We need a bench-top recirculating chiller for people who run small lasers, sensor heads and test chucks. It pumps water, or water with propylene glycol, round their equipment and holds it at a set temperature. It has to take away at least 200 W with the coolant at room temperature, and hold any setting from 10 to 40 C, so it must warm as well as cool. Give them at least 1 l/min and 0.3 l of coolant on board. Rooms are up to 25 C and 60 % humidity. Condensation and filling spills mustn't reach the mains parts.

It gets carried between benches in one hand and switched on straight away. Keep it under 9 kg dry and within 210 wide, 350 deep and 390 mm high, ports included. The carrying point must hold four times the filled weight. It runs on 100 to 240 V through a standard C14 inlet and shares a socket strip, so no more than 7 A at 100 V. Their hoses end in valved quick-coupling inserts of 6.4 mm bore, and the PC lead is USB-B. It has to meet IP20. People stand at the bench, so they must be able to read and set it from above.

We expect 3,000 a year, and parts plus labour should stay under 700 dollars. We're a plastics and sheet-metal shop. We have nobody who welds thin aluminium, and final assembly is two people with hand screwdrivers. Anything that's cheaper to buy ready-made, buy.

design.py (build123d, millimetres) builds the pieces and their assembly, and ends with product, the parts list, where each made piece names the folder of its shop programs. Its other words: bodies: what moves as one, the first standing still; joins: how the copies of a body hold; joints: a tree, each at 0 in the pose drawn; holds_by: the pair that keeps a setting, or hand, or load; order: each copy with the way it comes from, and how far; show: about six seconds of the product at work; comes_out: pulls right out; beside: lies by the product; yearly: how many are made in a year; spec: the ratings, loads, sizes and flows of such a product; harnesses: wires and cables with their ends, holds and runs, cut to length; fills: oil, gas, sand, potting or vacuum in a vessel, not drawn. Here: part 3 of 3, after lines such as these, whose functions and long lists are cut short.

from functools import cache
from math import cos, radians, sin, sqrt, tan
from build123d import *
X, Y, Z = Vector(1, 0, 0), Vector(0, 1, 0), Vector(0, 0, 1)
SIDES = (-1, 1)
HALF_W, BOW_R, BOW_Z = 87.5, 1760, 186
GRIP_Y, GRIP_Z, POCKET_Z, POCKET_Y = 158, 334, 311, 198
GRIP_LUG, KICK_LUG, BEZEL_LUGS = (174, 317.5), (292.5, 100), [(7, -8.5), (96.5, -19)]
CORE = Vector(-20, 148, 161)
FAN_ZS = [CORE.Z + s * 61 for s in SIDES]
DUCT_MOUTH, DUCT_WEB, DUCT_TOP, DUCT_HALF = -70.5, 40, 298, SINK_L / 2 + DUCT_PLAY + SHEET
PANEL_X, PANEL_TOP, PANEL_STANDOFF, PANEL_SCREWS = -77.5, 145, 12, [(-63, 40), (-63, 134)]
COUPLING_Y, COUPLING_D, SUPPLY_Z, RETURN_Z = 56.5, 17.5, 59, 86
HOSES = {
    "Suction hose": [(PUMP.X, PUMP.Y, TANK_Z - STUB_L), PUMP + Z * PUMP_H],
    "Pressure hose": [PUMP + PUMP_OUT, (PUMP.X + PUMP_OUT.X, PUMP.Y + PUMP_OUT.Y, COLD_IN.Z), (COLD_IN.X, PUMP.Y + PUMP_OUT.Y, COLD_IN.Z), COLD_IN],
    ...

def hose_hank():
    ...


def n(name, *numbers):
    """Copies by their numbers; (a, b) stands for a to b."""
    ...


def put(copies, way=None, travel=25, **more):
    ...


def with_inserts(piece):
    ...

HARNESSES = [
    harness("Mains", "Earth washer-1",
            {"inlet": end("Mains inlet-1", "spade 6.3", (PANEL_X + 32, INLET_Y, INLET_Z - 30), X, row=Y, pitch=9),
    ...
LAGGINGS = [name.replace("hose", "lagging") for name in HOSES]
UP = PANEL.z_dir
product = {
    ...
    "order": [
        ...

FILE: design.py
        {"group": "engine", "steps": [
            put(n("Duct")),
            put(n("Clinch nut", (9, 14)), Z, 10),
            put(n("Fan nut", (1, 8)), -X),
            put(n("Board standoff", (1, 4)) + n("Grommet", 1, 3), -Y),
            put(n("Panel standoff", 1, 2) + n("Grommet", 2, 4), Y),
            {"group": "core", "steps": [
                {"group": "cold plate", "steps": [
                    put(n("Cold plate")),
                    put(n("Cold plate lid"), Z),
                    put(n("Barb", 1, 2), -Y),
                    put(n("Thermistor", 1) + n("Plate thermostat"), Y),
                    put(n("Foam surround", 1), -Z),
                    put(n("Foam surround", 2), Z),
                    put(n("Peltier module", (1, 4)), -Z),  # greased on both faces and seated in sight; grease and foam keep them there
                    put(n("Peltier module", (5, 8)), Z),
                    *[put(n(name, k + 1), way * s, 35) for name, way in (("Side foam", X), ("End foam", Y)) for k, s in enumerate(SIDES)],
                ]},
                put(n("Heat sink", 1)),
                put(["@cold plate"], Z),
                put(n("Heat sink", 2), Z),
                *[put(n(name, copies), way, 130) for copies, way in (((1, 3), -Z), ((4, 6), Z)) for name in ("Shoulder washer", "Washer", "Disc washer", "Clamp screw")],
            ]},
            put(["@core"], -X, 130),
            *[{"group": f"baffle {k}", "steps": [put(n("Baffle", k)), put(n("Clinch nut", nut, nut + 1), Y), put(n("Clinch nut", nut + 2, nut + 3), -Y)]} for k, nut in ((1, 21), (2, 25))],
            put(["@baffle 1", "@baffle 2"], -X, 120),
            put(n("Long screw", (1, 4)) + n("Short screw", 1, 2) + n("Tie mount", (9, 13)), -Y),
            put(n("Long screw", (5, 8)) + n("Short screw", 3, 4, 7, 8) + n("Thermistor", 2) + n("Thermostat", 1, 2), Y),
            put(n("Fan", 1) + n("Fan rotor", 1), X),
            put(n("Fan", 2) + n("Fan rotor", 2), X),
            put(n("Fan screw", (1, 8)), X, 45),
            put(n("Control board"), Y),
            put(n("Short screw", (17, 20)) + n("Tie mount", (6, 8), 14, 15), Y),
        ]},
        put(["@engine"], Z, 120),
        put(n("Power supply"), Z, 45),
        put(n("Short screw", (9, 14)) + n("Supply screw", (1, 4)), -Z),
        put(n("Pump"), Z),
        put(n("Short screw", (23, 26)), Z, 45),
        {"group": "ports", "steps": [
            put(n("Port panel")),
            put(n("Clinch nut", 29, 30), Z),
            put(n("Coupling", 1, 2) + n("Port label"), -X, 40),
            put(n("Coupling nut", 1, 2), X, 40),  # a socket has room until the inlet is in
        ]},
        put(["@ports"], path=[[0, 0, 16], [-70, 0, 0]]),
        put(n("Short screw", 21, 22), -Y),
        put(n("Short screw", 27, 28), -Z),
        *[put(n(name, k), Z) for k in (1, 2) for name in ("Earth washer", "Earth nut")],  # each with its lug between them
        with_inserts("Mains hood"),
        put(["@Mains hood"], Z, 150),
        put(n("Short screw", 15, 16), Z),
        put(n("Mains inlet") + n("Rocker"), -X, 50),  # its leads are drawn out through the panel and pushed on first
        put(n("Long screw", 9, 10), -X, 40),
        *[put(n(name), X, 50) for name in ("Outlet hose", "Outlet lagging")],
        put(n("Flow sensor"), X, 15),
        *[put(n(name), Z, 170) for name in ("Suction hose", "Suction lagging")],
        put(n("Tank shelf"), -Y),
        put(n("Short screw", 5, 6), -Y),
        {"group": "tank", "steps": [
            put(n("Tank")),
            put(n("O-ring"), Z, 70),
            put(n("Level switch"), Z, 85),
            put(n("Level switch nut"), -Z),
            put(n("Tank lid"), Z),
            put(n("Tank jacket"), -Z, 95),
            put(n("Lid foam"), Z, 50),
            put(n("Neck gasket"), Z, 50),
        ]},
        put(["@tank"], Z, 40),
        *[put(n(hose), in_place="threaded") for hose in list(HOSES)[1:-1]],  # bent by hand and pushed onto their spigots
        put(n("Hose clamp", (1, 10)), in_place="threaded"),  # closed rings, slid onto the hoses first and crimped now
        *[put(n(name), in_place="opened") for name in LAGGINGS[1:-1]],  # slit, and sealed round the hoses after the leak test
        with_inserts("Fan shell"),
        put(["@Fan shell"], X, 110),
        put(n("Foot screw", (4, 6)), X),
        put(n("Front strip"), -X),
        with_inserts("Port shell"),
        put(["@Port shell"], -X, 110),
        put(n("Foot screw", (1, 3)) + n("Case screw", 1), -X, 100),
        put(n("Foot screw", 7, 8), -Y),
        {"group": "Cover", "steps": [*with_inserts("Cover")["steps"], put(n("Grip liner"), -Z, 35)]},
        put(["@Cover"], Z, 60),
        put(n("Short screw", 29, 30) + n("Tank screw", (1, 4)), Z),
        {"group": "display", "steps": [
            *with_inserts("Bezel")["steps"],
            put(n("Screen surround"), UP),
            put(n("Display") + n("Screen"), -UP),
            put(n("USB port") + n("Tie mount", 16), -UP),
            put(n("Case screw", (4, 9)), -UP),
        ]},
        put(["@display"], UP, 50),
        put(n("Shell screw", (1, 4)) + n("Air filter") + n("Seal label"), -X),
        put(n("Shell screw", (5, 8)) + n("Fan gasket"), X),
        put(n("Grille", 2), X),
        put(n("Grille", 1), -X),
        put(n("Grille screw", (1, 6)), -X),
        put(n("Grille screw", (7, 12)), X),
        put(n("Rating label"), -Y),
        put(n("Name plate"), Y),
        {"group": "cap", "steps": [put(n("Cap")), put(n("Cap liner"), -Z, 30)]},
        put(["@cap"], Z, 40),
        {"group": "hose set", "steps": [put(n("Outside hose")), *[put(n("Hose insert", k + 1), mouth.z_dir, 15) for k, mouth in enumerate(hose_hank()[1])]]},
        put(["@hose set"], Z, 50),
        put(n("Mains cord"), Z, 50),
        put(n("Hose tie") + n("Cord tie", 1, 2), in_place="tied"),
    ],
    "show": [
        {"move": {"cap": 2160}, "seconds": 1.2},
        {"move": {"cap": 0}, "seconds": 1.2},
        {"move": {"switch": 22}, "seconds": 0.4},
        {"light": True, "seconds": 0.5},
        {"move": {"lower fan": 2160, "upper fan": 2160}, "seconds": 3, "steady": True},
    ],
    "harnesses": HARNESSES,
    "fills": [{"in": "Tank-1", "of": "water", "litres": 0.35}],  # with a corrosion inhibitor for aluminium
    "spec": {
        # It takes 100 to 240 V; 1.2 bar holds from the pump to the supply coupling, and the tank breathes through its cap
        "size": [None, None, 348], "grams": 7700, "volts": 230, "watts": 550, "ip": 20, "bar": 1.2, "range_c": [5, 45], "meets": ["water", "propylene glycol"],
        "wetted": [*n("Tank"), *n("Tank lid"), *n("Cap liner"), *n("Cold plate"), *n("Cold plate lid"), *n("Barb", 1, 2), *n("Pump"), *n("Flow sensor"), *n("Coupling", 1, 2), *n("Level switch"), *n("O-ring"), *[f"{hose}-1" for hose in HOSES]],
        "flows": [
            {"of": "water", "bar": 0.8, "in": [PANEL_X - 15, COUPLING_Y, RETURN_Z], "out": [PANEL_X - 15, COUPLING_Y, SUPPLY_Z], "bore": 4.5},  # the couplings are open only with hoses plugged in
            {"of": "air", "bar": 0.001, "in": [DUCT_MOUTH + 2, CORE.Y, FAN_ZS[1]], "out": [HALF_W - 6, CORE.Y, FAN_ZS[1] + 40]},
        ],
        "loads": [{"on": "Cover-1", "newtons": 330, "way": [0, 0, 1], "at": [0, GRIP_LUG[0], GRIP_Z]}, {"in": "Cold plate-1", "bar": 1.2}],
        "mates": [["Tank lid-1", "38 mm bottle neck"], ["Mains inlet-1", "IEC 60320 C14"], ["Duct-1", "holes 105"], *[[copy, "valved hose insert, 6.4 bore"] for copy in n("Coupling", 1, 2)], ["USB port-1", "USB-B"]],
    },
    "beside": ["Outside hose-1", *n("Hose insert", 1, 2), "Hose tie-1", "Mains cord-1", *n("Cord tie", 1, 2)],
}
